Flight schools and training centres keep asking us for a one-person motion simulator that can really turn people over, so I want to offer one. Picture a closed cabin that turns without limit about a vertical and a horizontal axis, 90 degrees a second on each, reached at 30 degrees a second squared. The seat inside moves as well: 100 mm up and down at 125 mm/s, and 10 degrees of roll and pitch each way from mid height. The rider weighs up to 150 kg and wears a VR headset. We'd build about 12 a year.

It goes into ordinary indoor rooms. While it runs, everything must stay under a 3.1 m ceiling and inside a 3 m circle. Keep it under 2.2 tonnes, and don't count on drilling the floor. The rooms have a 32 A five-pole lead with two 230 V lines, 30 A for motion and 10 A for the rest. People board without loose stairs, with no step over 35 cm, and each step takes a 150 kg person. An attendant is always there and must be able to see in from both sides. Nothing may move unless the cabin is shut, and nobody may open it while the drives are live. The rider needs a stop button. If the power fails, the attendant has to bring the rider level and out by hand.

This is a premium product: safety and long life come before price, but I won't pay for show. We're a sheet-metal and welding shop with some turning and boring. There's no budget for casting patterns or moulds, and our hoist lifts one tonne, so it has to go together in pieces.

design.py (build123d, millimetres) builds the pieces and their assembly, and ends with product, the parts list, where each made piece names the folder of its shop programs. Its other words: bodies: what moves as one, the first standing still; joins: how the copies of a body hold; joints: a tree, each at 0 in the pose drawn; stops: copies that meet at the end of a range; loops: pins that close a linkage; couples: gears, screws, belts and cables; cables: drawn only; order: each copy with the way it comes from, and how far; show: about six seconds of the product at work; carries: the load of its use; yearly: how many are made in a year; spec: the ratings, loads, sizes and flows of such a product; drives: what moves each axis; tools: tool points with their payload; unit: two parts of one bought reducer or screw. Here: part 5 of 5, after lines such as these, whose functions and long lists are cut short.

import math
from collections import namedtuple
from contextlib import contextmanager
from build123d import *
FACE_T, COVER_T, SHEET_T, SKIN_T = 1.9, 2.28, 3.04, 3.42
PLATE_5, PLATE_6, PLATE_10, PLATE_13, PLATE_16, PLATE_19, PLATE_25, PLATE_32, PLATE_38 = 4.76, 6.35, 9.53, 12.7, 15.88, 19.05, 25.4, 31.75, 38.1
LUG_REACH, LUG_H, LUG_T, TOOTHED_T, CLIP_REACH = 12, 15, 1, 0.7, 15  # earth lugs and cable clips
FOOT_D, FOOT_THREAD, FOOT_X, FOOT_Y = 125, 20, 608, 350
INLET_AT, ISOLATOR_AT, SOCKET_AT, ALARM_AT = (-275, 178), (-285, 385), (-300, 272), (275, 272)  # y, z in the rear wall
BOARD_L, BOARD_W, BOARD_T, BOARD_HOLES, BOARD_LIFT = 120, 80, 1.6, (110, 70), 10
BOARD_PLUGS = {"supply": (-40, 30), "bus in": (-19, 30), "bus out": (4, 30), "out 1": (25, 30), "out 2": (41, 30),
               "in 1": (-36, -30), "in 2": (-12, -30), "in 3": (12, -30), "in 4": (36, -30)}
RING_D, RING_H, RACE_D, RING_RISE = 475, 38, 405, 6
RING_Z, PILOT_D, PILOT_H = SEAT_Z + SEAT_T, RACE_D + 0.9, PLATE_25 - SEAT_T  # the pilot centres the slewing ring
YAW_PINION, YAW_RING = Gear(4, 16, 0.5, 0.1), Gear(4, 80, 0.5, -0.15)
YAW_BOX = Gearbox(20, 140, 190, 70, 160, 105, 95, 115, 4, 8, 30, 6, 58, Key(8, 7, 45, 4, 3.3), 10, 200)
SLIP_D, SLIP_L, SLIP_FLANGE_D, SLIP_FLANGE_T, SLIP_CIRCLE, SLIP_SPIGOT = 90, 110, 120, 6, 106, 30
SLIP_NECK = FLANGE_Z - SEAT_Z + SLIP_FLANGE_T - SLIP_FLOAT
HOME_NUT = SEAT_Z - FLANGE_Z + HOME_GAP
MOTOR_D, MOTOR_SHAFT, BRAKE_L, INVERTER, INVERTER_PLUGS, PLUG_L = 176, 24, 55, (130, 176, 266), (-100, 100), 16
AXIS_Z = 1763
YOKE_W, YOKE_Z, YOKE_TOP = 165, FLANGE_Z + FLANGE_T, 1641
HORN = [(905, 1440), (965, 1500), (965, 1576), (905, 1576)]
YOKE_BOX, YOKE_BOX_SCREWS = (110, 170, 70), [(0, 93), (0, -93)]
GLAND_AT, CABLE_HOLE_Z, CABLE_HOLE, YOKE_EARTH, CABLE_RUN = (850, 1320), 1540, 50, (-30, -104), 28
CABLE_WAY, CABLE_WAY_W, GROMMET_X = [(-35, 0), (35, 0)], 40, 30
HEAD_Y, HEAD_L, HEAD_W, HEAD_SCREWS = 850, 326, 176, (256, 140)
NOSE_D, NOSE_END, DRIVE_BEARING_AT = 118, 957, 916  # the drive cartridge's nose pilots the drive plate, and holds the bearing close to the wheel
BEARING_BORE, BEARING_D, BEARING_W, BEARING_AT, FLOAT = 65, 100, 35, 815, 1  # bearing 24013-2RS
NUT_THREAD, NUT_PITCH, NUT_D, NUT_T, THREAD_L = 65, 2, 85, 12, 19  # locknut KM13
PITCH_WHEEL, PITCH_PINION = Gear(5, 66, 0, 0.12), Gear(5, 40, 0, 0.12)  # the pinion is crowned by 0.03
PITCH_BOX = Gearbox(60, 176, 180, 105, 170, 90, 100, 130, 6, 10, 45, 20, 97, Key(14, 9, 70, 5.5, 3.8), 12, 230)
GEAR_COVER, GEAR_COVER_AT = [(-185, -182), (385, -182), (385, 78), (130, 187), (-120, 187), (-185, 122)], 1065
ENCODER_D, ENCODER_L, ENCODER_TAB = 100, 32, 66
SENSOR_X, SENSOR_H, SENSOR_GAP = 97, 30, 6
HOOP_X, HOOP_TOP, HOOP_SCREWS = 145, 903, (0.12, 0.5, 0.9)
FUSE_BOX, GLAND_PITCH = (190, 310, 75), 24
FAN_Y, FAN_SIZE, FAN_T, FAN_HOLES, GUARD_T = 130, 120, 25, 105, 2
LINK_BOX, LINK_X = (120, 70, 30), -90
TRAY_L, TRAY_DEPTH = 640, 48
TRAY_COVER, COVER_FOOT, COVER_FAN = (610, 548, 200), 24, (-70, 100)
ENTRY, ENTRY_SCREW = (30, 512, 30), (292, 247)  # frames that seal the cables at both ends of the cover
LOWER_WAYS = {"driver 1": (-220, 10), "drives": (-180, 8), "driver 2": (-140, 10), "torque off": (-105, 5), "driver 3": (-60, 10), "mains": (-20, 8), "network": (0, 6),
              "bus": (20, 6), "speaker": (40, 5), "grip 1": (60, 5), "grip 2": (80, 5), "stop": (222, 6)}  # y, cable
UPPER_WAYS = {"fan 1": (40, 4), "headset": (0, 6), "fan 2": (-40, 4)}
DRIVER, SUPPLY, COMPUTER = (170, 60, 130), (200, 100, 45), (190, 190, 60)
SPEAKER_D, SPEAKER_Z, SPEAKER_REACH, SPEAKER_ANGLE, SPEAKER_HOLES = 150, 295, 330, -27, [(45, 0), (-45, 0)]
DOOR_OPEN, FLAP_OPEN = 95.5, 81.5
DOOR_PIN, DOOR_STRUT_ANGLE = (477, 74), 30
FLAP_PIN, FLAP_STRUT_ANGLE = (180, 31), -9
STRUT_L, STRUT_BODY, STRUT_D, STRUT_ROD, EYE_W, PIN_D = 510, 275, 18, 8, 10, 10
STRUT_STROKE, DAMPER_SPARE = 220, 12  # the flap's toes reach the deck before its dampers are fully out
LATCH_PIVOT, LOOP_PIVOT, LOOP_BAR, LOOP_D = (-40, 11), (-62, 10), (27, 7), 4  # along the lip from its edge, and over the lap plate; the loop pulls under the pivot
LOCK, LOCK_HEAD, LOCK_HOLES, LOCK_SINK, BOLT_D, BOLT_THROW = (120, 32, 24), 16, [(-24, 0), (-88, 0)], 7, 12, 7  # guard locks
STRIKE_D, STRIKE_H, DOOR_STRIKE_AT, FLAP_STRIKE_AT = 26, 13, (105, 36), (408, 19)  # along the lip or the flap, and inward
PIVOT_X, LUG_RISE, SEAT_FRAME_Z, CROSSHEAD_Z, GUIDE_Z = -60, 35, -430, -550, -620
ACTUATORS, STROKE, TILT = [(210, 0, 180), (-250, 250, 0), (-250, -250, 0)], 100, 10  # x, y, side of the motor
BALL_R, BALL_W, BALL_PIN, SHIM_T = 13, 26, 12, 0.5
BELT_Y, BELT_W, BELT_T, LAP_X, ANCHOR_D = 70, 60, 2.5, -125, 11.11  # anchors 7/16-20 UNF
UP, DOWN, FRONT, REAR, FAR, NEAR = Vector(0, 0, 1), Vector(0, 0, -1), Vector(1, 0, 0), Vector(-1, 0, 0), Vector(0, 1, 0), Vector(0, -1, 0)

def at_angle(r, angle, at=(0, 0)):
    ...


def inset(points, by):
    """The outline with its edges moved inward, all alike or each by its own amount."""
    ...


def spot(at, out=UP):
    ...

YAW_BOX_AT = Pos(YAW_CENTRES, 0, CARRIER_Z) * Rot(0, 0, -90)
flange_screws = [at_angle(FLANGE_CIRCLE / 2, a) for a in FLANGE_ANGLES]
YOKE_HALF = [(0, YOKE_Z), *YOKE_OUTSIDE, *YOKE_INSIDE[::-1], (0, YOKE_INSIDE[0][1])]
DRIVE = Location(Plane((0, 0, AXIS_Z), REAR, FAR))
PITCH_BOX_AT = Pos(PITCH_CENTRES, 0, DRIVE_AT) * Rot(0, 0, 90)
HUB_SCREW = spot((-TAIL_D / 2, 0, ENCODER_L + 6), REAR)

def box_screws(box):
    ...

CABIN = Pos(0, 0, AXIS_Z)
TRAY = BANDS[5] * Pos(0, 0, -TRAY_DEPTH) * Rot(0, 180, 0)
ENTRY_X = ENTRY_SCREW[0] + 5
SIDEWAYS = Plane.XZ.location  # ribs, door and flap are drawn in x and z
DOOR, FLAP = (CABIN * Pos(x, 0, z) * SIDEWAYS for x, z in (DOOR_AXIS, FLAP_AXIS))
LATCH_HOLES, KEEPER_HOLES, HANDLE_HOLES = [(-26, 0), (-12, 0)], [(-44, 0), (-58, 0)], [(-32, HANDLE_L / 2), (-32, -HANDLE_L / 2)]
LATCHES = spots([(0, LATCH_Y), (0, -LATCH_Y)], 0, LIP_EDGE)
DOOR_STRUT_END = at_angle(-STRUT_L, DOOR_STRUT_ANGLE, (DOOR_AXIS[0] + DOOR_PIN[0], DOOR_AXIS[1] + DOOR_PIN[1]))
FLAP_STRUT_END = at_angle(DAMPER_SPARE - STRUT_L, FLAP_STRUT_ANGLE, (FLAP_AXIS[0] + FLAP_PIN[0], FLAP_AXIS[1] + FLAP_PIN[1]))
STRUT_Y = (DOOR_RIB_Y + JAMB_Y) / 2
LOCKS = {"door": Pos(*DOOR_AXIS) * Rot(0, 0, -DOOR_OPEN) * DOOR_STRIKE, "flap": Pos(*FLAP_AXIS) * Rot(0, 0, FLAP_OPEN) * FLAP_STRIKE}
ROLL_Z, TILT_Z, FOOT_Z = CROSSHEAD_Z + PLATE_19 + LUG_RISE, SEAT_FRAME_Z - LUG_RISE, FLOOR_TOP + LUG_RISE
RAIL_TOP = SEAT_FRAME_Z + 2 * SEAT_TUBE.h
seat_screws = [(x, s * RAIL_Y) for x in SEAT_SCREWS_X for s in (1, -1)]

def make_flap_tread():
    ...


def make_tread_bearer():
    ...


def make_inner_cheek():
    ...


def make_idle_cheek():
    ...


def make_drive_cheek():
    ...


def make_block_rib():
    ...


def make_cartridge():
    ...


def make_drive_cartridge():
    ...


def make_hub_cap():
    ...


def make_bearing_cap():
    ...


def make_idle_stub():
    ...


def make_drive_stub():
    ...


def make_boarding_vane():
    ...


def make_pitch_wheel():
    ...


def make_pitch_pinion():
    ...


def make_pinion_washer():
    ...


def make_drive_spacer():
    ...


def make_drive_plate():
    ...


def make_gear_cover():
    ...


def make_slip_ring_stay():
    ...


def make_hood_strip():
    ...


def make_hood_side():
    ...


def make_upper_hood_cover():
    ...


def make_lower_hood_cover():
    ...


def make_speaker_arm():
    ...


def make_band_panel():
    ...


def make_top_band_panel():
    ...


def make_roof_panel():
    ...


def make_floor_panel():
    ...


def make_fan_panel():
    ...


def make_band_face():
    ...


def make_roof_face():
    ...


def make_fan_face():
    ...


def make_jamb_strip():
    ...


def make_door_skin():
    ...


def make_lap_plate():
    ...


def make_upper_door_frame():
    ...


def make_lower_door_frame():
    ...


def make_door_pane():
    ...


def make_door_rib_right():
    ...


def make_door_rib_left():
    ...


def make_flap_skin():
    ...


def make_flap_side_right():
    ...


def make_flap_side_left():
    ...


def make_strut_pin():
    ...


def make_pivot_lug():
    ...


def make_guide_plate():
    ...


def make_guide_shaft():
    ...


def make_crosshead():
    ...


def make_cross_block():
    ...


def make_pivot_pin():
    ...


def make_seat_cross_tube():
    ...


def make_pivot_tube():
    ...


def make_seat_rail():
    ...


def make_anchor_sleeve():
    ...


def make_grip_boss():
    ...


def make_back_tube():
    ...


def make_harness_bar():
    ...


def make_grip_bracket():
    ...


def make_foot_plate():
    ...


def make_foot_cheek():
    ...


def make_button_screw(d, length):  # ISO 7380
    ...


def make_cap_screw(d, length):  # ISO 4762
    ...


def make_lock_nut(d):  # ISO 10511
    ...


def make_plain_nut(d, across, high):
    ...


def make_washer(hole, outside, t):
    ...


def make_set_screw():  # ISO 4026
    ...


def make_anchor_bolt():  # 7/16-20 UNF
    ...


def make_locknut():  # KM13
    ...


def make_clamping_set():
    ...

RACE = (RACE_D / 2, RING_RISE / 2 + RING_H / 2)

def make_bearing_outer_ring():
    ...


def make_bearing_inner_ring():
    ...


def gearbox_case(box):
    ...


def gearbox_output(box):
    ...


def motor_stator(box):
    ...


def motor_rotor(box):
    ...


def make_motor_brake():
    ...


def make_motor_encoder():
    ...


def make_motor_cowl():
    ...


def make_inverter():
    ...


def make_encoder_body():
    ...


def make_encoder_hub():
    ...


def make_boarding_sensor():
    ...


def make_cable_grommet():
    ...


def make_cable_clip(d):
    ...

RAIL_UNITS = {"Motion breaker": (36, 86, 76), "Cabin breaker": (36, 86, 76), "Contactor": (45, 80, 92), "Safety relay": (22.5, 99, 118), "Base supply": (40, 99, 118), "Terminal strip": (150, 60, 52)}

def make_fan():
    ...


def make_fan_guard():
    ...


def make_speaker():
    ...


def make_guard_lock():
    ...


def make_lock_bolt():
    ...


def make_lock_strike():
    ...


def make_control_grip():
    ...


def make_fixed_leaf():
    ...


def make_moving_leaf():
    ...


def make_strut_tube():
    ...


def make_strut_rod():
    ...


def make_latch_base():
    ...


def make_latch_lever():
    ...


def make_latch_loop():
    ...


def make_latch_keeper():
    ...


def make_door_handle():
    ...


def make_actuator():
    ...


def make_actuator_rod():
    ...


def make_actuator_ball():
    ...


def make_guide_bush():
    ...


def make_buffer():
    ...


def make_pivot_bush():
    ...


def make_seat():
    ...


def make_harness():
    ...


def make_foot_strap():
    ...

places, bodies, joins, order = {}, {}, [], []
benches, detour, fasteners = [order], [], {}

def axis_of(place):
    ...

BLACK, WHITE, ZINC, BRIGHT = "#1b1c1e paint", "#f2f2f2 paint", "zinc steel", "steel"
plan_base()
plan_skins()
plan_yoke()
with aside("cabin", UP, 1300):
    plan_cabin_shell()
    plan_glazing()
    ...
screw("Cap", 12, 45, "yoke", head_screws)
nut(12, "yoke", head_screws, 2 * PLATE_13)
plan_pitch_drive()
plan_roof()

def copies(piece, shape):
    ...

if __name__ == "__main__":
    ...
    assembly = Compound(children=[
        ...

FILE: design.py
        *copies("Cable clip", make_cable_clip(10)),  # Cable clip
        *copies("Speaker arm", make_speaker_arm()),  # Speaker arm
        *copies("Speaker", make_speaker()),  # Speaker
        *copies("Guide plate", make_guide_plate()),  # Guide plate
        *copies("Guide bush", make_guide_bush()),  # Guide bush
        *copies("Crosshead", make_crosshead()),  # Crosshead
        *copies("Pivot lug", make_pivot_lug()),  # Pivot lug
        *copies("Guide shaft", make_guide_shaft()),  # Guide shaft
        *copies("Buffer", make_buffer()),  # Buffer
        *copies("Cross block", make_cross_block()),  # Cross block
        *copies("Pivot bush", make_pivot_bush()),  # Pivot bush
        *copies("Pivot pin", make_pivot_pin()),  # Pivot pin
        *copies("Seat cross tube", make_seat_cross_tube()),  # Seat cross tube
        *copies("Pivot tube", make_pivot_tube()),  # Pivot tube
        *copies("Seat rail", make_seat_rail()),  # Seat rail
        *copies("Back tube", make_back_tube()),  # Back tube
        *copies("Harness bar", make_harness_bar()),  # Harness bar
        *copies("Anchor sleeve", make_anchor_sleeve()),  # Anchor sleeve
        *copies("Grip boss", make_grip_boss()),  # Grip boss
        *copies("Seat", make_seat()),  # Seat
        *copies("Harness", make_harness()),  # Harness
        *copies("Anchor bolt", make_anchor_bolt()),  # Anchor bolt
        *copies("Anchor nut", make_plain_nut(ANCHOR_D, 17.5, 9.5)),  # Anchor nut
        *copies("Small cable clip", make_cable_clip(5)),  # Small cable clip

        *copies("Actuator", make_actuator()),  # Actuator
        *copies("Actuator rod", make_actuator_rod()),  # Actuator rod
        *copies("Actuator ball", make_actuator_ball()),  # Actuator ball
        *copies("Shim", make_washer(12.1, 18, SHIM_T)),  # Shim
        *copies("Grip bracket", make_grip_bracket()),  # Grip bracket
        *copies("Control grip", make_control_grip()),  # Control grip
        *copies("Foot plate", make_foot_plate()),  # Foot plate
        *copies("Foot cheek", make_foot_cheek()),  # Foot cheek
        *copies("Foot strap", make_foot_strap()),  # Foot strap
        *copies("Guard lock", make_guard_lock()),  # Guard lock
        *copies("Lock bolt", make_lock_bolt()),  # Lock bolt
        *copies("Flap skin", make_flap_skin()),  # Flap skin
        *copies("Flap side right", make_flap_side_right()),  # Flap side right
        *copies("Flap side left", make_flap_side_left()),  # Flap side left
        *copies("Lock strike", make_lock_strike()),  # Lock strike
        *copies("Fixed leaf", make_fixed_leaf()),  # Fixed leaf
        *copies("Moving leaf", make_moving_leaf()),  # Moving leaf
        *copies("Latch keeper", make_latch_keeper()),  # Latch keeper
        *copies("Floor panel", make_floor_panel()),  # Floor panel
        *copies("Damper tube", make_strut_tube()),  # Damper tube
        *copies("Damper rod", make_strut_rod()),  # Damper rod
        *copies("Strut pin", make_strut_pin()),  # Strut pin
        *copies("Strut washer", make_washer(6.4, 18, 1.6)),  # Strut washer
        *copies("Flap tread", make_flap_tread()),  # Flap tread
        *copies("Tread bearer", make_tread_bearer()),  # Tread bearer
        *copies("Door skin", make_door_skin()),  # Door skin
        *copies("Door rib right", make_door_rib_right()),  # Door rib right
        *copies("Door rib left", make_door_rib_left()),  # Door rib left
        *copies("Upper door frame", make_upper_door_frame()),  # Upper door frame
        *copies("Door pane", make_door_pane()),  # Door pane
        *copies("Lower door frame", make_lower_door_frame()),  # Lower door frame
        *copies("Lap plate", make_lap_plate()),  # Lap plate
        *copies("Latch base", make_latch_base()),  # Latch base
        *copies("Latch lever", make_latch_lever()),  # Latch lever
        *copies("Latch loop", make_latch_loop()),  # Latch loop
        *copies("Door handle", make_door_handle()),  # Door handle
        *copies("Gas spring tube", make_strut_tube()),  # Gas spring tube
        *copies("Gas spring rod", make_strut_rod()),  # Gas spring rod
        *copies("Band panel", make_band_panel()),  # Band panel
        *copies("Top band panel", make_top_band_panel()),  # Top band panel
        *copies("Band face", make_band_face()),  # Band face
        *copies("Roof panel", make_roof_panel()),  # Roof panel
        *copies("Roof face", make_roof_face()),  # Roof face
        *copies("Fan panel", make_fan_panel()),  # Fan panel
        *copies("Fan face", make_fan_face()),  # Fan face
        *copies("Fan", make_fan()),  # Fan
        *copies("Fan guard", make_fan_guard()),  # Fan guard
        *copies("Jamb strip", make_jamb_strip()),  # Jamb strip
        *copies("Idle stub", make_idle_stub()),  # Idle stub
        *copies("Boarding vane", make_boarding_vane()),  # Boarding vane
        *copies("Inner cheek", make_inner_cheek()),  # Inner cheek
        *copies("Idle cheek", make_idle_cheek()),  # Idle cheek
        *copies("Block rib", make_block_rib()),  # Block rib
        *copies("Cable grommet", make_cable_grommet()),  # Cable grommet
        *copies("Cartridge", make_cartridge()),  # Cartridge
        *copies("Bearing inner ring", make_bearing_inner_ring()),  # Bearing inner ring
        *copies("Bearing outer ring", make_bearing_outer_ring()),  # Bearing outer ring
        *copies("Hub cap", make_hub_cap()),  # Hub cap
        *copies("Boarding sensor", make_boarding_sensor()),  # Boarding sensor
        *copies("Locknut", make_locknut()),  # Locknut
        *copies("Drive stub", make_drive_stub()),  # Drive stub
        *copies("Drive cheek", make_drive_cheek()),  # Drive cheek
        *copies("Drive cartridge", make_drive_cartridge()),  # Drive cartridge
        *copies("Bearing cap", make_bearing_cap()),  # Bearing cap
        *copies("Drive spacer", make_drive_spacer()),  # Drive spacer
        *copies("Drive plate", make_drive_plate()),  # Drive plate
        *copies("Pitch output shaft", gearbox_output(PITCH_BOX)),  # Pitch output shaft
        *copies("Pitch rotor", motor_rotor(PITCH_BOX)),  # Pitch rotor
        *copies("Pitch gearbox", gearbox_case(PITCH_BOX)),  # Pitch gearbox
        *copies("Pitch motor", motor_stator(PITCH_BOX)),  # Pitch motor
        *copies("Pitch brake", make_motor_brake()),  # Pitch brake
        *copies("Pitch motor encoder", make_motor_encoder()),  # Pitch motor encoder
        *copies("Pitch cowl", make_motor_cowl()),  # Pitch cowl
        *copies("Pitch inverter", make_inverter()),  # Pitch inverter
        *copies("Pitch wheel", make_pitch_wheel()),  # Pitch wheel
        *copies("Clamping set", make_clamping_set()),  # Clamping set
        *copies("Pitch pinion", make_pitch_pinion()),  # Pitch pinion
        *copies("Pinion washer", make_pinion_washer()),  # Pinion washer
        *copies("Gear cover", make_gear_cover()),  # Gear cover
        *copies("Encoder body", make_encoder_body()),  # Encoder body
        *copies("Encoder hub", make_encoder_hub()),  # Encoder hub
        *copies("Set screw", make_set_screw()),  # Set screw
        *copies("Slip ring stay", make_slip_ring_stay()),  # Slip ring stay
        *copies("Hood strip", make_hood_strip()),  # Hood strip
        *copies("Hood side", make_hood_side()),  # Hood side
        *copies("Upper hood cover", make_upper_hood_cover()),  # Upper hood cover
        *copies("Lower hood cover", make_lower_hood_cover()),  # Lower hood cover
        *copies("Button screw M4x12", make_button_screw(4, 12)),  # Button screw M4x12
        *copies("Button screw M4x35", make_button_screw(4, 35)),  # Button screw M4x35
        *copies("Button screw M4x40", make_button_screw(4, 40)),  # Button screw M4x40
        *copies("Button screw M5x8", make_button_screw(5, 8)),  # Button screw M5x8
        *copies("Button screw M5x12", make_button_screw(5, 12)),  # Button screw M5x12
        *copies("Button screw M5x16", make_button_screw(5, 16)),  # Button screw M5x16
        *copies("Button screw M6x10", make_button_screw(6, 10)),  # Button screw M6x10
        *copies("Button screw M6x12", make_button_screw(6, 12)),  # Button screw M6x12
        *copies("Button screw M6x16", make_button_screw(6, 16)),  # Button screw M6x16
        *copies("Button screw M6x20", make_button_screw(6, 20)),  # Button screw M6x20
        *copies("Button screw M6x35", make_button_screw(6, 35)),  # Button screw M6x35
        *copies("Button screw M6x40", make_button_screw(6, 40)),  # Button screw M6x40
        *copies("Button screw M8x12", make_button_screw(8, 12)),  # Button screw M8x12
        *copies("Button screw M8x16", make_button_screw(8, 16)),  # Button screw M8x16
        *copies("Button screw M8x20", make_button_screw(8, 20)),  # Button screw M8x20
        *copies("Button screw M8x25", make_button_screw(8, 25)),  # Button screw M8x25
        *copies("Button screw M10x20", make_button_screw(10, 20)),  # Button screw M10x20
        *copies("Button screw M10x25", make_button_screw(10, 25)),  # Button screw M10x25
        *copies("Cap screw M3x6", make_cap_screw(3, 6)),  # Cap screw M3x6
        *copies("Cap screw M5x35", make_cap_screw(5, 35)),  # Cap screw M5x35
        *copies("Cap screw M5x40", make_cap_screw(5, 40)),  # Cap screw M5x40
        *copies("Cap screw M6x16", make_cap_screw(6, 16)),  # Cap screw M6x16
        *copies("Cap screw M6x20", make_cap_screw(6, 20)),  # Cap screw M6x20
        *copies("Cap screw M6x25", make_cap_screw(6, 25)),  # Cap screw M6x25
        *copies("Cap screw M8x20", make_cap_screw(8, 20)),  # Cap screw M8x20
        *copies("Cap screw M8x25", make_cap_screw(8, 25)),  # Cap screw M8x25
        *copies("Cap screw M8x30", make_cap_screw(8, 30)),  # Cap screw M8x30
        *copies("Cap screw M10x20", make_cap_screw(10, 20)),  # Cap screw M10x20
        *copies("Cap screw M10x25", make_cap_screw(10, 25)),  # Cap screw M10x25
        *copies("Cap screw M10x30", make_cap_screw(10, 30)),  # Cap screw M10x30
        *copies("Cap screw M10x35", make_cap_screw(10, 35)),  # Cap screw M10x35
        *copies("Cap screw M10x55", make_cap_screw(10, 55)),  # Cap screw M10x55
        *copies("Cap screw M10x60", make_cap_screw(10, 60)),  # Cap screw M10x60
        *copies("Cap screw M12x30", make_cap_screw(12, 30)),  # Cap screw M12x30
        *copies("Cap screw M12x35", make_cap_screw(12, 35)),  # Cap screw M12x35
        *copies("Cap screw M12x40", make_cap_screw(12, 40)),  # Cap screw M12x40
        *copies("Cap screw M12x45", make_cap_screw(12, 45)),  # Cap screw M12x45
        *copies("Cap screw M12x65", make_cap_screw(12, 65)),  # Cap screw M12x65
        *copies("Cap screw M12x75", make_cap_screw(12, 75)),  # Cap screw M12x75
        *copies("White screw M5x8", make_button_screw(5, 8)),  # White screw M5x8
        *copies("White screw M5x20", make_button_screw(5, 20)),  # White screw M5x20
        *copies("White screw M6x20", make_button_screw(6, 20)),  # White screw M6x20
        *copies("Lock nut M4", make_lock_nut(4)),  # Lock nut M4
        *copies("Lock nut M5", make_lock_nut(5)),  # Lock nut M5
        *copies("Lock nut M6", make_lock_nut(6)),  # Lock nut M6
        *copies("Lock nut M12", make_lock_nut(12)),  # Lock nut M12
    ])

# ================================================================ the product
S235, S355, ALUMINIUM, ALLOY, C45 = "mild steel S235", "structural steel S355", "aluminium 5052-H32", "alloy steel 42CrMo4", "steel C45"
SHAFT, STAINLESS, EXTRUDED = "hardened shaft steel", "stainless steel 303", "aluminium 6063-T6"
MADE = {
    (S355, BLACK): ["Base plate", "Beam", "Cross beam", "Column", "Post", "Top plate", "Ring seat", "Yaw carrier", "Toe lug", "Step bearer", "Yoke flange", "Front cheek", "Rear cheek",
                    "Long gusset", "Short gusset", "Head plate", "Head gusset", "Torque plate", "Inner cheek", "Idle cheek", "Drive cheek", "Block rib", "Drive plate", "Hoop side", "Hoop span",
                    "Hoop slope", "Hub plate", "Floor plate", "Roof plate", "Side rib", "Hinge bar", "Strut lug", "Clevis lug", "Pivot lug", "Guide wall", "Guide plate", "Crosshead",
                    "Seat cross tube", "Pivot tube", "Seat rail", "Back tube", "Harness bar", "Anchor sleeve", "Grip boss", "Grip bracket", "Speaker arm", "Foot plate", "Foot cheek"],
    (S235, BLACK): ["Idle web", "Drive web", "Inner web", "Front wall", "Rear wall", "Side skin", "Corner skin right", "Corner skin left", "Corner cover", "Wedge cover", "Side cover", "Front deck", "Rear deck", "Deck hatch",
                    "Upper step", "Lower step", "Yoke hatch", "Gear cover", "Slip ring stay", "Hood strip", "Hood side", "Balance weight", "Tray", "Centre strip", "Wing",
                    "Gore right", "Gore left", "Upper gore right", "Upper gore left", "Flap side right", "Flap side left", "Upper hood cover", "Lower hood cover"],
    (S235, ZINC): ["Electrics panel", "End washer", "Pinion washer", "Lap plate", "Boarding vane"],
    (ALUMINIUM, BLACK): ["Side hatch", "Band panel", "Top band panel", "Roof panel", "Floor panel", "Fan panel", "Jamb strip", "Door skin", "Door rib right", "Door rib left", "Flap skin",
                         "Tray cover", "Cover end"],
    (ALUMINIUM, WHITE): ["Middle frame", "Outer frame", "Gore panel", "Crown panel", "Hub panel", "Band face", "Roof face", "Fan face", "Upper door frame", "Lower door frame"],
    (ALUMINIUM, "aluminium"): ["Deck tread", "Step tread", "Flap tread"],
    (EXTRUDED, "aluminium"): ["Tread bearer"],
    ("PC", "clear"): ["Middle pane", "Outer pane", "Door pane"],
    (C45, "blackened steel"): ["Tie bar", "Cartridge", "Hub cap", "Bearing cap", "Drive cartridge", "Drive spacer", "Cross block"],
    (ALLOY, "blackened steel"): ["Idle stub", "Drive stub", "Pitch wheel", "Pitch pinion", "Yaw pinion", "Pivot pin"],
    (SHAFT, BRIGHT): ["Guide shaft"],
    (STAINLESS, "stainless steel"): ["Strut pin"],
    ("FR4", "green plastic"): ["Interlock board"],
}


def bought(name, finish, grams, material="steel", threads=()):
    return {"bought": name, "finish": finish, "material": material, "grams": grams, **({"threads": list(threads)} if threads else {})}


def thread(d, pitch, start, end, male=False):
    return {"male": male, "d": d, "pitch": pitch, "from": list(start), "to": list(end)}


def tapped(points, d, pitch, z0, z1):
    return [thread(d, pitch, (x, y, z0), (x, y, z1)) for x, y in points]


def gearmotor_parts(axis, box, kilowatts, grams):
    name, grey = f"helical-bevel gearbox {box.ratio}:1 with {kilowatts} kW 230 V brake motor, encoder, brake resistor and inverter with PFC and safe torque off", "#6f747c paint"
    pitch = {8: 1.25, 10: 1.5, 12: 1.75}
    return {f"{axis} gearbox": bought(name, BLACK, grams[0], "cast iron", tapped(box_screws(box), box.screw, pitch[box.screw], 0, -20)),
            f"{axis} output shaft": bought(name, BRIGHT, grams[1], threads=tapped([(0, 0)], box.tap, pitch[box.tap], box.end, box.end - 26)),
            f"{axis} motor": bought(name, BLACK, grams[2], "aluminium"), f"{axis} rotor": bought(name, BRIGHT, grams[3]), f"{axis} brake": bought(name, ZINC, 4500),
            f"{axis} motor encoder": bought(name, "aluminium", 300, "aluminium"), f"{axis} cowl": bought(name, BLACK, 900), f"{axis} inverter": bought(name, grey, 4100, "aluminium")}


SLEWING, ROLLER = "four-point ball slewing ring 475 x 44, inner gear m4 z80, sealed", "sealed spherical roller bearing 24013-2RS 65 x 100 x 35"
SLIP, ENCODER = "slip ring 24 ways, 250 V 32 A and Ethernet", "absolute hollow-shaft encoder, bore 50, 24 V"
ACTUATOR, LATCH, HINGE = "ball screw servo actuator 2.5 kN, stroke 100, 230 V 400 W, with brake", "adjustable over-centre draw latch with safety catch, 1.5 kN", "butt hinge 80 x 90"
GUARD_LOCK = "solenoid guard lock 24 V 6 W, locked while powered, 1.5 kN, with a 60 N catch and two contacts that prove the bolt home"
BOUGHT = {
    **gearmotor_parts("Yaw", YAW_BOX, 1.5, (13000, 3000, 11000, 5000)), **gearmotor_parts("Pitch", PITCH_BOX, 2.2, (29000, 7000, 14000, 6500)),
    "Slewing outer ring": bought(SLEWING, "blackened steel", 12800),
    "Slewing inner ring": bought(SLEWING, "blackened steel", 13500, threads=tapped(flange_screws, 10, 1.5, RING_RISE + RING_H, RING_RISE + RING_H - 26)),
    "Bearing outer ring": bought(ROLLER, BRIGHT, 400), "Bearing inner ring": bought(ROLLER, BRIGHT, 550),
    "Slip ring stator": bought(SLIP, "aluminium", 1500, "aluminium"),
    "Slip ring rotor": bought(SLIP, "aluminium", 700, "aluminium"),
    "Encoder body": bought(ENCODER, "aluminium", 450, "aluminium"),
    "Encoder hub": bought(ENCODER, BRIGHT, 250, threads=[thread(6, 1, HUB_SCREW.position, HUB_SCREW.position + REAR * 7)]),
    "Locknut": bought("locknut KM13 with locking insert", BRIGHT, 200, threads=tapped([(0, 0)], NUT_THREAD, NUT_PITCH, 0, NUT_T)),
    "Clamping set": bought("self-centring cone clamping set 55 x 85, nine M8 screws, 4,000 N m", BRIGHT, 1400),
    "Head dowel": {"bought": "ISO2338 10x24"}, "Flange dowel": {"bought": "ISO2338 10x40"}, "Carrier dowel": {"bought": "ISO2338 10x30"}, "Set screw": {"bought": "ISO4026 M6x10"}, "Foot nut": {"bought": "ISO4035 M20"},
    "Ring washer": {"bought": "ISO7089 M10", "finish": "blackened steel"}, "Clinch nut M6": {"bought": "CLINCH M6", "finish": ZINC},
    "Clinch nut M5": {"bought": "CLINCH M5", "finish": ZINC}, "Shim": bought("shim ring DIN 988 12 x 18 x 0.5", BRIGHT, 0.6),
    "Strut washer": bought("large washer ISO 7093 M6", ZINC, 2.8), "Web grommet": bought("grommet for a 50 hole", "black rubber", 18, "rubber"),
    "Rivet nut": bought("knurled blind rivet nut M6, flush head", ZINC, 4, threads=tapped([(0, 0)], 6, 1, -5, -14)),
    "Flange nut": bought("flanged lock nut DIN 6926 M5", ZINC, 2, threads=tapped([(0, 0)], 5, 0.8, 0, 7.1)),
    "Clinch nut M8": bought("self-clinching nut M8 with knurled collar", ZINC, 4, threads=tapped([(0, 0)], 8, 1.25, 5.5, -0.9)),
    "Toothed washer": bought("toothed lock washer DIN 6798 A 6.4", ZINC, 0.3), "Earth lug": bought("angled earth lug, ring terminal M6, 6 mm2", "copper", 3, "copper"),
    "Cable clip": bought("cable clamp, P-clip 10", ZINC, 5), "Small cable clip": bought("cable clamp, P-clip 5", ZINC, 3),
    "Cable grommet": bought("split cable grommet 110 x 40, two ways", "black rubber", 70, "rubber"),
    "Levelling foot": bought("levelling foot 125, M20 x 50, 30 kN", BLACK, 1900, threads=[thread(FOOT_THREAD, 2.5, (0, 0, 48), (0, 0, 100), True)]),
    "Anchor bolt": bought("harness bolt 7/16-20 UNF x 2 1/4", ZINC, 55, threads=[thread(ANCHOR_D, 1.27, (0, 0, 0), (0, 0, -57), True)]),
    "Anchor nut": bought("lock nut 7/16-20 UNF", ZINC, 13, threads=tapped([(0, 0)], ANCHOR_D, 1.27, 0, 9.5)),
    "Board spacer": bought("hexagon spacer M3 x 10, male and female", "brass", 2, "brass", [thread(3, 0.5, (0, 0, 0), (0, 0, -6), True), *tapped([(0, 0)], 3, 0.5, BOARD_LIFT, BOARD_LIFT - 7)]),
    "Cable gland": bought("cable gland M25 x 1.5", "black plastic", 20, "PA6", [thread(25, 1.5, (0, 0, 0), (0, 0, -10), True)]),
    "Home sensor": bought("inductive sensor M12 x 1, 24 V", "chrome", 45, "brass", [thread(12, 1, (0, 0, 0), (0, 0, HOME_NUT), True)]),
    "Boarding sensor": bought("inductive block sensor 24 V, range 10", "grey plastic", 90, "PBT"),
    "Power inlet": bought("appliance inlet IEC 60309, 32 A, five poles", "#b3151b plastic", 210, "PA6"),
    "Isolator": bought("isolator switch 40 A, four poles", "#e8b90c plastic", 190, "PA6"), "Isolator knob": bought("isolator switch 40 A, four poles", "#b3151b plastic", 20, "PA6"),
    "Control socket": bought("control socket M23, 17 poles", "black plastic", 60, "PA6"),
    "Alarm sounder": bought("panel sounder with its own battery, 100 dB at 1 m", "#b3151b plastic", 260, "ABS"),
    "Mounting rail": bought("top-hat rail EN 60715 35 x 7.5", ZINC, 115),
    "Motion breaker": bought("circuit breaker C32 with 30 mA residual current trip, type F, two poles, rail clip", "light grey plastic", 240, "PA6"),
    "Cabin breaker": bought("circuit breaker C10 with 30 mA residual current trip, type A, two poles, rail clip", "light grey plastic", 240, "PA6"),
    "Contactor": bought("contactor 40 A, coil 24 V, rail clip", "dark grey plastic", 520, "PA6"),
    "Safety relay": bought("two-channel safety relay 24 V with delayed contacts, rail clip", "#e8b90c plastic", 200, "PA6"),
    "Base supply": bought("power supply 230 V to 24 V 5 A, rail clip", "aluminium", 600, "aluminium"),
    "Terminal strip": bought("terminal strip 6 mm2 with earth terminals, rail clip", "grey plastic", 280, "PA6"),
    "Seat driver": bought("servo driver 230 V 400 W, 8 A peak to the motor, with PFC and safe torque off", "dark grey plastic", 1000, "aluminium"),
    "Cabin supply": bought("power supply 230 V to 24 V 10 A", "aluminium", 800, "aluminium"),
    "Computer": bought("small computer 230 V 350 W", "dark grey paint", 2400, "aluminium"),
    "Headset link": bought("link box for a tethered VR headset, USB and DisplayPort", "black plastic", 140, "ABS"),
    "Lower cable entry": bought("split cable entry frame with twelve grommets", "black rubber", 420, "rubber"),
    "Upper cable entry": bought("split cable entry frame with three grommets", "black rubber", 420, "rubber"),
    "Junction box": bought("junction box 170 x 110 x 70 with 24 terminals and grommets", "grey plastic", 620, "PC"),
    "Fuse box": bought("junction box 310 x 190 x 75 with 24 terminals, grommets, and fuses of 16 A and 6 A", "grey plastic", 1400, "PC"),
    "Stop box": bought("emergency stop button in box, two break contacts and two signal contacts", "#e8b90c plastic", 170, "PC"),
    "Stop button": bought("emergency stop button in box, two break contacts and two signal contacts", "#b3151b plastic", 30, "PC"),
    "Fan": bought("fan 120 x 25, 24 V 4 W", "black plastic", 160, "PBT"), "Fan guard": bought("finger guard for a 120 fan", "black plastic", 25, "PA6"),
    "Speaker": bought("active loudspeaker pod 150, USB, 10 W", "dark grey plastic", 750, "ABS", tapped(SPEAKER_HOLES, 5, 0.8, 0, 12)),
    "Guard lock": bought(GUARD_LOCK, "#b3151b paint", 380, "zinc"), "Lock bolt": bought(GUARD_LOCK, BRIGHT, 25),
    "Lock strike": bought("coded strike for a guard lock", BRIGHT, 40, threads=tapped([(0, 0)], 6, 1, 0, STRIKE_H - BOLT_THROW + 1)),
    "Foot strap": bought("foot strap 50 wide, hook and loop", "#1b1c1e fabric", 45, "fabric"),
    "Control grip": bought("side stick with buttons, USB", "black plastic", 650, "ABS"),
    "Fixed leaf": bought(HINGE, BLACK, 130), "Moving leaf": bought(HINGE, BLACK, 115),
    "Gas spring tube": bought("gas spring 250 N, 510 long, stroke 220", BLACK, 190), "Gas spring rod": bought("gas spring 250 N, 510 long, stroke 220", "blackened steel", 115),
    "Damper tube": bought("oil damper 510 long, stroke 220", BLACK, 210), "Damper rod": bought("oil damper 510 long, stroke 220", "blackened steel", 115),
    "Latch base": bought(LATCH, ZINC, 30), "Latch lever": bought(LATCH, ZINC, 60), "Latch loop": bought(LATCH, ZINC, 22),
    "Latch keeper": bought("hooked keeper for a draw latch", ZINC, 25),
    "Door handle": bought("bow handle 160, M6", BLACK, 95, "aluminium", tapped([(0, y) for _, y in HANDLE_HOLES], 6, 1, 0, 14)),
    "Actuator": bought(ACTUATOR, "dark grey paint", 4600, "aluminium"), "Actuator rod": bought(ACTUATOR, "chrome", 750), "Actuator ball": bought(ACTUATOR, BRIGHT, 50),
    "Guide bush": bought("flanged oil-free plain guide bush, double, 30 x 45 x 123", BRIGHT, 1000), "Buffer": bought("rubber buffer ring 29 x 44 x 10", "black rubber", 10, "rubber"),
    "Pivot bush": bought("flanged plain bush 20 x 23 x 16.5", "bronze", 17, "bronze"),
    "Seat": bought("composite bucket seat, bottom mount M8", "#3a3b3e plastic", 9500, "composite", tapped(seat_screws, 8, 1.25, RAIL_TOP, RAIL_TOP + 20)),
    "Harness": bought("six-point harness with rotary buckle", "#b3151b fabric", 2300, "fabric"),
}


def hinge(name, on, moves, place, **more):
    return {"name": name, "type": "hinge", "on": on, "moves": moves, "at": list(place.position), "axis": list(axis_of(place)), **more}


def slide(name, on, moves, at, axis, span, **more):
    return {"name": name, "type": "slide", "on": on, "moves": moves, "at": list(at), "axis": list(axis), "range": span, **more}


def strut_joints(body, end, angle, spare=0):
    way, joints = (at_angle(1, angle)[0], 0, at_angle(1, angle)[1]), []
    for k, side in enumerate((1, -1), 1):
        eye = CABIN * SIDEWAYS * Pos(*end, side * STRUT_Y)
        joints += [hinge(f"{body} strut {k}", "cabin", f"{body} strut {k}", eye),
                   slide(f"{body} rod {k}", f"{body} strut {k}", f"{body} rod {k}", eye.position + Vector(way) * STRUT_BODY, way, [spare - STRUT_STROKE, spare])]
    return joints


def latched(lever, loop):
    return {"loop 1": loop, "loop 2": loop, "latch 1": lever, "latch 2": lever}


def bolts(door, flap):
    return {"door lock": door, "flap lock": flap}


SHUT, LIFTED, LOOP_UP, LOOP_LAID = {"flap": FLAP_OPEN, "door": -DOOR_OPEN}, 70, 90, 55
PARKED = {"yaw": 0, "pitch": 0, "actuator 1": 0, "actuator 2": 0, "actuator 3": 0}
SEAT_AT = CABIN.position + FRONT * PIVOT_X
LATCH_PINS, LOOP_PINS = ([DOOR * latch * spot((x, 0, SHEET_T + z), way) for latch in LATCHES] for (x, z), way in ((LATCH_PIVOT, FAR), (LOOP_PIVOT, NEAR)))
joints = [
    hinge("yaw", "base", "yoke", Pos(0, 0, RING_Z + RACE[1]), after=SHUT),
    hinge("yaw pinion", "base", "yaw pinion", YAW_BOX_AT),
    hinge("yaw rotor", "base", "yaw rotor", places["Yaw rotor"][0]),
    hinge("pitch", "yoke", "cabin", DRIVE * Pos(0, 0, DRIVE_BEARING_AT + BEARING_W / 2), after=SHUT),
    hinge("pitch pinion", "yoke", "pitch pinion", DRIVE * PITCH_BOX_AT),
    hinge("pitch rotor", "yoke", "pitch rotor", places["Pitch rotor"][0]),
    slide("seat heave", "cabin", "crosshead", SEAT_AT + UP * GUIDE_Z, UP, [-STROKE / 2, STROKE / 2]),
    hinge("seat roll", "crosshead", "cross", spot(SEAT_AT + UP * ROLL_Z, FRONT), range=[-TILT, TILT]),
    hinge("seat pitch", "cross", "seat", spot(SEAT_AT + UP * TILT_Z, FAR), range=[-TILT, TILT]),
    *[{"name": f"foot {k}", "type": "ball", "on": "cabin", "moves": f"actuator {k}", "at": [x, y, AXIS_Z + FOOT_Z], "axis": [0, 0, 1], "range": [-6, 6]} for k, (x, y, _) in enumerate(ACTUATORS, 1)],
    *[slide(f"actuator {k}", f"actuator {k}", f"rod {k}", (x, y, AXIS_Z + FOOT_Z + 200), UP, [-STROKE / 2, STROKE / 2]) for k, (x, y, _) in enumerate(ACTUATORS, 1)],
    hinge("flap", "cabin", "flap", FLAP, range=[0, FLAP_OPEN], after={"flap lock": BOLT_THROW}, holds_by="hand"),
    hinge("door", "cabin", "door", DOOR, range=[-DOOR_OPEN, 0], after={"flap": FLAP_OPEN, "door lock": BOLT_THROW, **latched(LIFTED, LOOP_UP)}, holds_by=["Gas spring tube-1", "Gas spring rod-1"]),
    *[hinge(f"latch {k}", "door", f"latch {k}", pin, range=[0, LIFTED], after={f"loop {k}": LOOP_UP}, holds_by=[f"Latch base-{k}", f"Latch lever-{k}"]) for k, pin in enumerate(LATCH_PINS, 1)],
    *[hinge(f"loop {k}", f"latch {k}", f"loop {k}", pin, range=[0, LOOP_UP], holds_by=[f"Latch lever-{k}", f"Latch loop-{k}"]) for k, pin in enumerate(LOOP_PINS, 1)],
    *[slide(f"{body} lock", "cabin", f"{body} lock", places["Lock bolt"][k - 1].position + NEAR * LOCK[2], FAR, [0, BOLT_THROW], holds_by=[f"Guard lock-{k}", f"Lock bolt-{k}"]) for k, body in enumerate(LOCKS, 1)],
    *strut_joints("door", DOOR_STRUT_END, DOOR_STRUT_ANGLE), *strut_joints("flap", FLAP_STRUT_END, FLAP_STRUT_ANGLE, DAMPER_SPARE),
]
loops = [
    *[{"between": [f"rod {k}", "seat"], "type": "ball", "at": [x, y, AXIS_Z + TILT_Z], "axis": [0, 0, 1]} for k, (x, y, _) in enumerate(ACTUATORS, 1)],
    *[{"between": [f"{body} rod {k}", body], "at": list((frame * Pos(*pin, side * STRUT_Y)).position), "axis": [0, 1, 0]}
      for body, frame, pin in (("door", DOOR, DOOR_PIN), ("flap", FLAP, FLAP_PIN)) for k, side in enumerate((1, -1), 1)],
]


EARTH_GREEN = "#7fb53a rubber"


def point_on(copy, *point):
    piece, number = copy.rsplit("-", 1)
    return (places[piece][int(number) - 1] * Pos(*point)).position


def cable(d, body, *route, then=(), finish="black rubber"):
    """A cable along these corners, rounded at over three diameters; then: another body and the corners that it carries."""
    corners = [(body, Vector(p)) for p in route] + [(then[0], Vector(p)) for p in then[1:]]
    ways = [(b - a).normalized() for (_, a), (_, b) in zip(corners, corners[1:])]
    through = [(*corners[0], ways[0])]
    for (on, corner), before, after in zip(corners[1:], ways, ways[1:]):
        back = 3.1 * d * math.tan(math.radians(before.get_angle(after) / 2))
        through += [(on, corner - before * back, before), (on, corner + after * back, after)]
    through.append((*corners[-1], ways[-1]))
    return {"d": d, "finish": finish, "through": [[on, [round(v, 2) for v in at], [round(v, 4) for v in way]] for on, at, way in through]}


def arch(a, b, high, up=UP):
    """From one terminal over to another."""
    return [a, a + up * high, b + up * (high + (a - b).dot(up)), b]


def terminal(copy, side, y=0):
    _, length, high = RAIL_UNITS[copy[:-2]]
    return point_on(copy, side * (length / 4 + 11.5), y, 0.68 * high)


def board_plug(k, name):
    return point_on(f"Interlock board-{k}", *BOARD_PLUGS[name], BOARD_T + 8)


def lug_end(k, out=0):
    return point_on(f"Earth lug-{k}", LUG_REACH, 0, LUG_H + out)


def inverter_plug(axis, k, out=0):
    return point_on(f"{axis} inverter-1", INVERTER_PLUGS[k], -INVERTER[1] / 2 - PLUG_L - out, 45)


def encoder_lead(axis, body):
    return cable(5, body, *[point_on(f"{axis} motor encoder-1", 0, y, 20) for y in (29, 150)], inverter_plug(axis, 1, 46), inverter_plug(axis, 1))


def base_cables():
    way = lambda k: point_on("Terminal strip-1", 12 - 24 * (k % 2), 13 * k - 65, RAIL_UNITS["Terminal strip"][2])
    over = lambda point, z: Vector(point.X, point.Y, z)
    feed = lambda out, breaker: [*[point_on("Isolator-1", -x, 0, -out) for x in (20, terminal(breaker, -1).Y - ISOLATOR_AT[0])], over(terminal(breaker, -1), ISOLATOR_AT[1]), terminal(breaker, -1)]
    return [
        cable(14, "base", *[point_on("Power inlet-1", 0, 0, -z) for z in (40, 106)], *[point_on("Isolator-1", 0, 0, -z) for z in (106, 60)]),
        cable(10, "base", *feed(42, "Motion breaker-1")),
        cable(8, "base", *feed(18, "Cabin breaker-1")),
        cable(7, "base", *arch(terminal("Motion breaker-1", 1), terminal("Contactor-2", -1), 60)),
        cable(7, "base", *arch(terminal("Contactor-2", 1, -8), terminal("Contactor-1", 1, -8), 50)),
        cable(7, "base", *arch(terminal("Contactor-1", -1), way(0), 75)),
        cable(6, "base", *arch(terminal("Cabin breaker-1", 1), way(1), 50)),
        cable(6, "base", *arch(way(10), terminal("Base supply-1", -1), 80)),
        cable(4, "base", *arch(terminal("Base supply-1", 1, -10), terminal("Safety relay-1", 1, 7), 50)),
        cable(4, "base", *arch(terminal("Base supply-1", 1, 10), board_plug(1, "supply"), 85)),
        cable(4, "base", *arch(terminal("Safety relay-1", 1, -7), terminal("Contactor-1", 1, 14), 50)),
        cable(4, "base", *arch(terminal("Safety relay-1", -1, -6), terminal("Contactor-2", -1, 14), 80)),
        cable(4, "base", *arch(terminal("Safety relay-1", 1), board_plug(1, "out 1"), 30)),
        cable(6, "base", *arch(terminal("Safety relay-1", -1, 5), way(2), 50)),
        cable(5, "base", *arch(way(4), board_plug(1, "bus in"), 135)),
        cable(8, "base", *[point_on("Control socket-1", 0, 0, -z) for z in (22, 70)], over(way(3) + REAR * 90, 272), over(way(3), 272), way(3)),
        cable(5, "base", *arch(way(9), lug_end(1), 40), finish=EARTH_GREEN),
        cable(4, "base", *arch(way(5), board_plug(1, "in 1"), 150)),
        cable(4, "base", *arch(way(5) + FRONT * 24, board_plug(1, "in 2"), 95)),
        cable(13, "base", way(6), over(way(6), 385), (-330, 10, 385), (-170, -110, 240), inverter_plug("Yaw", 0, 60), inverter_plug("Yaw", 0)),
        cable(12, "base", way(8), over(way(8), 360), (-330, 110, 360), *[point_on("Slip ring stator-1", 0, 20, -SLIP_L - z) for z in (55, 0)]),
        cable(8, "base", way(7), over(way(7), 420), (-330, 70, 420), *[point_on("Slip ring stator-1", 0, -20, -SLIP_L - z) for z in (65, 0)]),
        cable(5, "base", board_plug(1, "in 4"), over(board_plug(1, "in 4"), 457), *[point_on("Home sensor-1", 0, 0, -z) for z in (125, 80)]),
        cable(5, "base", way(10) + REAR * 24, over(way(10) + REAR * 24, ALARM_AT[1]), *[point_on("Alarm sounder-1", 0, 0, -z) for z in (110, 40)]),
        encoder_lead("Yaw", "base"),
    ]


def yoke_cables():
    _, (foot, low), (post, knee), *_ = inset(YOKE_HALF, CABLE_RUN)
    rise = lambda x, s=1: [(x, s * YOKE_BOX[1] / 2, low), (x, s * foot, low)]
    (gland_y, gland_z), hole, over_lug = GLAND_AT, CABLE_HOLE_Z, lug_end(2, 30)
    hood = lambda x: [(x, HORN[1][0], hole), (x, GEAR_COVER_AT, hole + 18)]
    return [
        *[cable(d, "yoke", point_on("Slip ring rotor-1", x, 0, SLIP_NECK), (x, 0, YOKE_Z)) for d, x in ((11, -5), (8, 6))],
        cable(13, "yoke", *rise(-20), (-20, gland_y, 1243), (-20, gland_y, gland_z), (-180, gland_y, gland_z), (-415, gland_y, 1620),
              inverter_plug("Pitch", 0, 46) + NEAR * 100, inverter_plug("Pitch", 0, 46), inverter_plug("Pitch", 0)),
        cable(13, "yoke", *rise(20), (20, post, knee), (8, post, 1420), (8, gland_y - 2, 1480), (8, gland_y - 2, hole), *hood(8),
              *[point_on("Slip ring stator-2", 0, SLIP_D / 2 + out, -90) for out in (105, 0)]),
        cable(5, "yoke", *rise(0), (0, post, knee), (-12, post - 5, hole), *hood(-12), (-72, 1110, 1600),
              *[point_on("Encoder body-1", *p, 17) for p in ((72, -63), (72, 0), (ENCODER_D / 2, 0))]),
        *[cable(5, "yoke", *rise(s * 22, -1), (s * 22, -post, knee), (s * 22, -post, 1440), (s * GROMMET_X, -HEAD_Y, 1600), (s * GROMMET_X, -HEAD_Y, 1680), (s * SENSOR_X, -HEAD_Y, 1720),
                *[point_on(f"Boarding sensor-{k}", 0, -y, 12) for y in (45, PLATE_13 / 2)]) for k, s in ((1, 1), (2, -1))],
        encoder_lead("Pitch", "yoke"),
        cable(5, "yoke", (over_lug.X, -YOKE_BOX[1] / 2, over_lug.Z), over_lug, lug_end(2), finish=EARTH_GREEN),
    ]

def cabin_cables():
    at, tray = lambda *p: CABIN.position + Vector(p), lambda x, y, z: point_on("Tray-1", x, y, z + SHEET_T)
    normal, ways, level, bend = axis_of(TRAY), {**LOWER_WAYS, **UPPER_WAYS}, ENTRY[2] / 2, TRAY_L / 2 + 15
    top, computer = lambda k, x, y: point_on(f"Seat driver-{k}", x, y, DRIVER[2]), lambda x, y: point_on("Computer-1", x, y, COMPUTER[2])
    supply = lambda x, y: point_on("Cabin supply-1", x, y, SUPPLY[2])
    gland = lambda k, side, *outs: [point_on("Fuse box-1", GLAND_PITCH * (3 - k), side * (FUSE_BOX[1] / 2 + out), 45) for out in outs]
    hoop = lambda k, s=1: [at(x + 14 * k, s * y, z + 14 * k) for x, y, z in ((-165, 325, -800), (-350, 315, -810), (-470, 280, -720))]
    lane = lambda name: [tray(-bend - 100, ways[name][0], level + 72), tray(-bend, ways[name][0], level)]
    motor = lambda k, side: (f"actuator {k}", *[point_on(f"Actuator-{k}", 66, side * (30 + PLUG_L + out), 150) for out in (42, 0)])
    held = lambda k, *runs: [point_on(f"Cable clip-{k}", x, CLIP_REACH, 5 + LUG_T) for x in runs]
    roof = lambda s: [at(-HOOP_X, s * 650, 320), at(-190, s * 325, 795)]
    leave = lambda k: [point_on(f"Seat driver-{k}", -DRIVER[0] / 2, 0, level), *lane(f"driver {k}")[::-1]]
    tail = lambda k: [point_on(f"Guard lock-{k}", LOCK_HEAD - LOCK[0] - out, 0, LOCK[2] / 2) for out in (0, 30)]
    over_lug = lug_end(3, 30)

    def inside(name, x, high, end):
        """Under the cover: along the tray to x, up, and over to a terminal."""
        crest = tray(x, ways[name][0], high)
        return [tray(x, ways[name][0], level), crest, end + normal * (crest - end).dot(normal), end]

    def upward(name, high, start):
        return [*inside(name, ENTRY_X - 40, high, start)[::-1], tray(bend, ways[name][0], level)]

    feeds = [("drives", -235, 170, top(1, -70, -14)), ("torque off", -215, 182, top(3, 0, 14)), ("mains", 30, 105, computer(-70, 40)),
             ("network", 110, 90, computer(-40, 70)), ("bus", 95, 70, board_plug(2, "bus in"))]
    return [
        *[cable(d, "cabin", point_on("Slip ring rotor-2", x, 0, SLIP_NECK), point_on("Fuse box-1", x, 0, 0)) for d, x in ((11, -5), (8, 6))],
        *[cable(ways[feed[0]][1], "cabin", *gland(k, 1, 0, 150), *hoop(k), *lane(feed[0]), *inside(*feed)) for k, feed in enumerate(feeds)],
        *[cable(d, "cabin", *arch(top(k, x, 14), top(k + 1, x, -14), 32, normal)) for k in (1, 2) for d, x in ((8, -70), (5, 0), (5, 70))],
        cable(5, "cabin", *arch(top(3, 70, 14), board_plug(2, "bus out"), 30, normal)),
        cable(8, "cabin", *arch(computer(-70, 70), supply(80, -30), 65, normal)),
        cable(5, "cabin", *arch(supply(80, 0), board_plug(2, "supply"), 35, normal)),
        cable(4, "cabin", *[point_on("Fan-1", FAN_SIZE / 2 + out, 0, 14) for out in (0, 40)], supply(80, 30) + normal * (COVER_FAN[1] - SUPPLY[2]), supply(80, 30)),
        cable(10, "cabin", *leave(1), *held(3, 110), *held(4, -70), then=motor(1, -1)),
        cable(10, "cabin", *leave(2), *held(1, -70, 70), then=motor(2, -1)),
        cable(10, "cabin", *leave(3), at(-500, -162, -740), *held(2, 70, -70), then=motor(3, 1)),
        cable(5, "cabin", (over_lug.X, over_lug.Y, AXIS_Z + FUSE_BOX[1] / 2), over_lug, lug_end(3), finish=EARTH_GREEN),
        *[cable(4, "cabin", *upward(f"fan {k}", 40 + 15 * k, board_plug(2, f"out {k}")), *[point_on(f"Fan-{k + 1}", FAN_SIZE / 2 + out, 0, 14) for out in (50, 0)]) for k in (1, 2)],
        cable(6, "cabin", *upward("headset", 120, computer(70, 70)), at(-800, 0, 538), *[point_on("Headset link-1", -LINK_BOX[0] / 2 - out, 0, 18) for out in (280, 0)]),
        cable(6, "cabin", *[point_on("Stop box-1", 0, 35 + out, 30) for out in (0, 45)], at(-100, -645, 0), at(-165, -650, -300), *hoop(0, -1), *lane("stop"), *inside("stop", 70, 85, board_plug(2, "in 1"))),
        cable(6, "cabin", *[point_on("Stop box-1", -20, -35 - out, 30) for out in (0, 45)], *roof(-1), *roof(1)[::-1], *gland(2, -1, 90, 0)),
        cable(5, "cabin", *tail(1), at(730, 290, -430), at(620, 400, -400), at(HOOP_X + 40, 625, -330), *gland(6, 1, 110, 0)),
        cable(5, "cabin", *tail(2), at(500, 290, -650), at(420, 400, -600), at(HOOP_X - 40, 560, -450), *gland(5, 1, 150, 0)),
        cable(5, "cabin", *[point_on("Speaker-1", -SPEAKER_D / 2 - out, 0, 39) for out in (0, 120)], at(110, 640, 215), at(110, 640, -320), *hoop(5), *lane("speaker"), *inside("speaker", 140, 90, computer(-10, 70))),
        *[cable(5, "cabin", *inside(f"grip {k}", 140 + 25 * k, 90, computer(25 * k - 10, 70))[::-1], *lane(f"grip {k}")[::-1], at(-600, s * 228, -600),
                then=("seat", at(-470, s * 228, -480), *[point_on(f"Small cable clip-{k}", s * x, CLIP_REACH, 2.5 + LUG_T) for x in (110, -40)],
                      at(-200, s * 228, -372), at(-60, s * 228, -372), *[point_on(f"Control grip-{k}", 0, 0, -z) for z in (222, 0)])) for k, s in ((1, 1), (2, -1))],
    ]


YAW_STAGE, PITCH_STAGE = YAW_RING.teeth / YAW_PINION.teeth, PITCH_WHEEL.teeth / PITCH_PINION.teeth

product = {
    "name": "Two-axis rotary motion simulator",
    "yearly": 12,
    "pieces": {**{piece: {"folder": piece.lower().replace(" ", "_"), "material": material, "finish": finish} for (material, finish), names in MADE.items() for piece in names}, **BOUGHT, **fasteners},
    "bodies": bodies,
    "joins": joins,
    "joints": joints,
    "stops": [{"joint": "door", "at": 0, "between": ["Gas spring rod-1", "Gas spring tube-1"]}],  # both gas springs at full extension
    "loops": loops,
    "couples": [
        {"follows": "yaw pinion", "drive": "yaw", "ratio": YAW_STAGE, "between": ["Yaw pinion-1", "Slewing inner ring-1"]},
        {"follows": "yaw rotor", "drive": "yaw pinion", "ratio": YAW_BOX.ratio, "between": ["Yaw rotor-1", "Yaw output shaft-1"], "unit": True},
        {"follows": "pitch pinion", "drive": "pitch", "ratio": -PITCH_STAGE, "between": ["Pitch pinion-1", "Pitch wheel-1"]},
        {"follows": "pitch rotor", "drive": "pitch pinion", "ratio": PITCH_BOX.ratio, "between": ["Pitch rotor-1", "Pitch output shaft-1"], "unit": True},
    ],
    "drives": [  # 9.9 and 14.5 N m at the motors, 1,500 rpm at 52 Hz, 92 % through the gearing, 150 % at peak
        {"joint": "yaw", "by": ["Yaw motor-1", "Yaw rotor-1"], "rated": 900, "peak": 1350, "speed": 90, "brake": True},
        {"joint": "pitch", "by": ["Pitch motor-1", "Pitch rotor-1"], "rated": 1320, "peak": 1980, "speed": 90, "brake": True},
        *[{"joint": f"actuator {k}", "by": [f"Actuator-{k}", f"Actuator rod-{k}"], "rated": 2500, "peak": 5000, "speed": 125, "brake": True} for k in (1, 2, 3)],
    ],
    "tools": [{"on": "Seat-1", "at": [-130, 0, AXIS_Z - 50], "payload_kg": 150}],
    # Rails: motion 230 V 30 A (inlet L1, isolator, motion breaker, two contactors in series) for all five drives; cabin 230 V 10 A (inlet L2, isolator, cabin breaker)
    #   for the base supply and, through the 6 A fuse, computer and cabin supply; base 24 V 5 A (base supply); cabin 24 V 10 A (cabin supply).
    #   Earth runs in every mains cable and over both slip rings; base, yoke and cabin each have a lug of their own.
    # All five drives draw at unity power factor, and are set to limit their mains current: yaw 8.5 A, pitch 12.5 A, seat 3 x 3 A, 30 A in all.
    #   That covers rated torque at full speed on all at once; peak torque is there up to two thirds of full speed.
    # Yaw and pitch motors (11 and 16 A peak), their brakes and motor encoders: each on its own inverter, which sits on the terminal box and switches the brake;
    #   one hybrid cable, 4 mm2 with bus and safe torque off, reaches each inverter from the terminal strip or the yoke's junction box.
    # Pitch encoder and boarding sensors: yoke junction box, yaw slip ring, terminal strip; bus and inputs 1 and 2 of the base board. Home sensor: input 4 of the base board.
    # Seat actuators 1, 2 and 3 (8 A peak) with brakes and encoders: seat drivers 1, 2 and 3, one hybrid cable each. Their mains comes from the motion rail, behind both
    #   contactors, over both slip rings and the 16 A fuse; mains, bus and two-channel safe torque off are looped from driver to driver.
    # Rider's stop button, the bolt contacts of both guard locks and, at the control socket, the operator's stop and the fence gate: one two-channel loop through the fuse box
    #   to the safety relay, which ramps all five drives down, then takes their torque off and drops both contactors, so that all brakes close.
    #   The button's third contact reports to input 1 of the cabin board. Its fourth closes the alarm sounder's own battery circuit,
    #   through the fuse box, both slip rings and the terminal strip.
    # Guard locks: base 24 V through a delayed contact of the safety relay, over both slip rings, so that they are locked whenever the contactors are in.
    # Cabin fans: outputs 1 and 2 of the cabin board. Tray fan: cabin supply. Speaker, grips and headset link: computer.
    # The looms are also tied to the frames every 200 mm, and plugged at the boards; ties and those plugs are left out
    "cables": [*base_cables(), *yoke_cables(), *cabin_cables()],
    "order": order,
    "show": [
        {"move": {**PARKED, "door": 0, "flap": 0, **bolts(BOLT_THROW, BOLT_THROW), **latched(LIFTED, LOOP_UP)}, "seconds": 0.2},
        {"move": {**PARKED, "door": 0, "flap": FLAP_OPEN}, "seconds": 0.6},
        {"move": {**PARKED, **SHUT, **bolts(BOLT_THROW, 0)}, "seconds": 0.8},
        {"move": {**PARKED, **SHUT, **bolts(0, 0), **latched(LIFTED, LOOP_LAID)}, "seconds": 0.2},
        {"move": {**PARKED, **SHUT, **latched(0, 0)}, "seconds": 0.2},
        {"move": {**SHUT, "yaw": 120, "pitch": -90, "actuator 1": 45, "actuator 2": -30, "actuator 3": -30}, "seconds": 1.6},
        {"move": {**SHUT, "yaw": 240, "pitch": -230, "actuator 1": -30, "actuator 2": 40, "actuator 3": -30}, "seconds": 1.6},
        {"move": {**SHUT, **PARKED, "yaw": 360, "pitch": -360}, "seconds": 1.6},
    ],
    "carries": [{"on": [copy], "newtons": 1500} for copy in ("Seat-1", "Step tread-1", "Flap tread-1", "Foot plate-1")],
    "spec": {"size": [None, 2283, 2674], "grams": 1950000, "volts": 230, "watts": 7000},
}
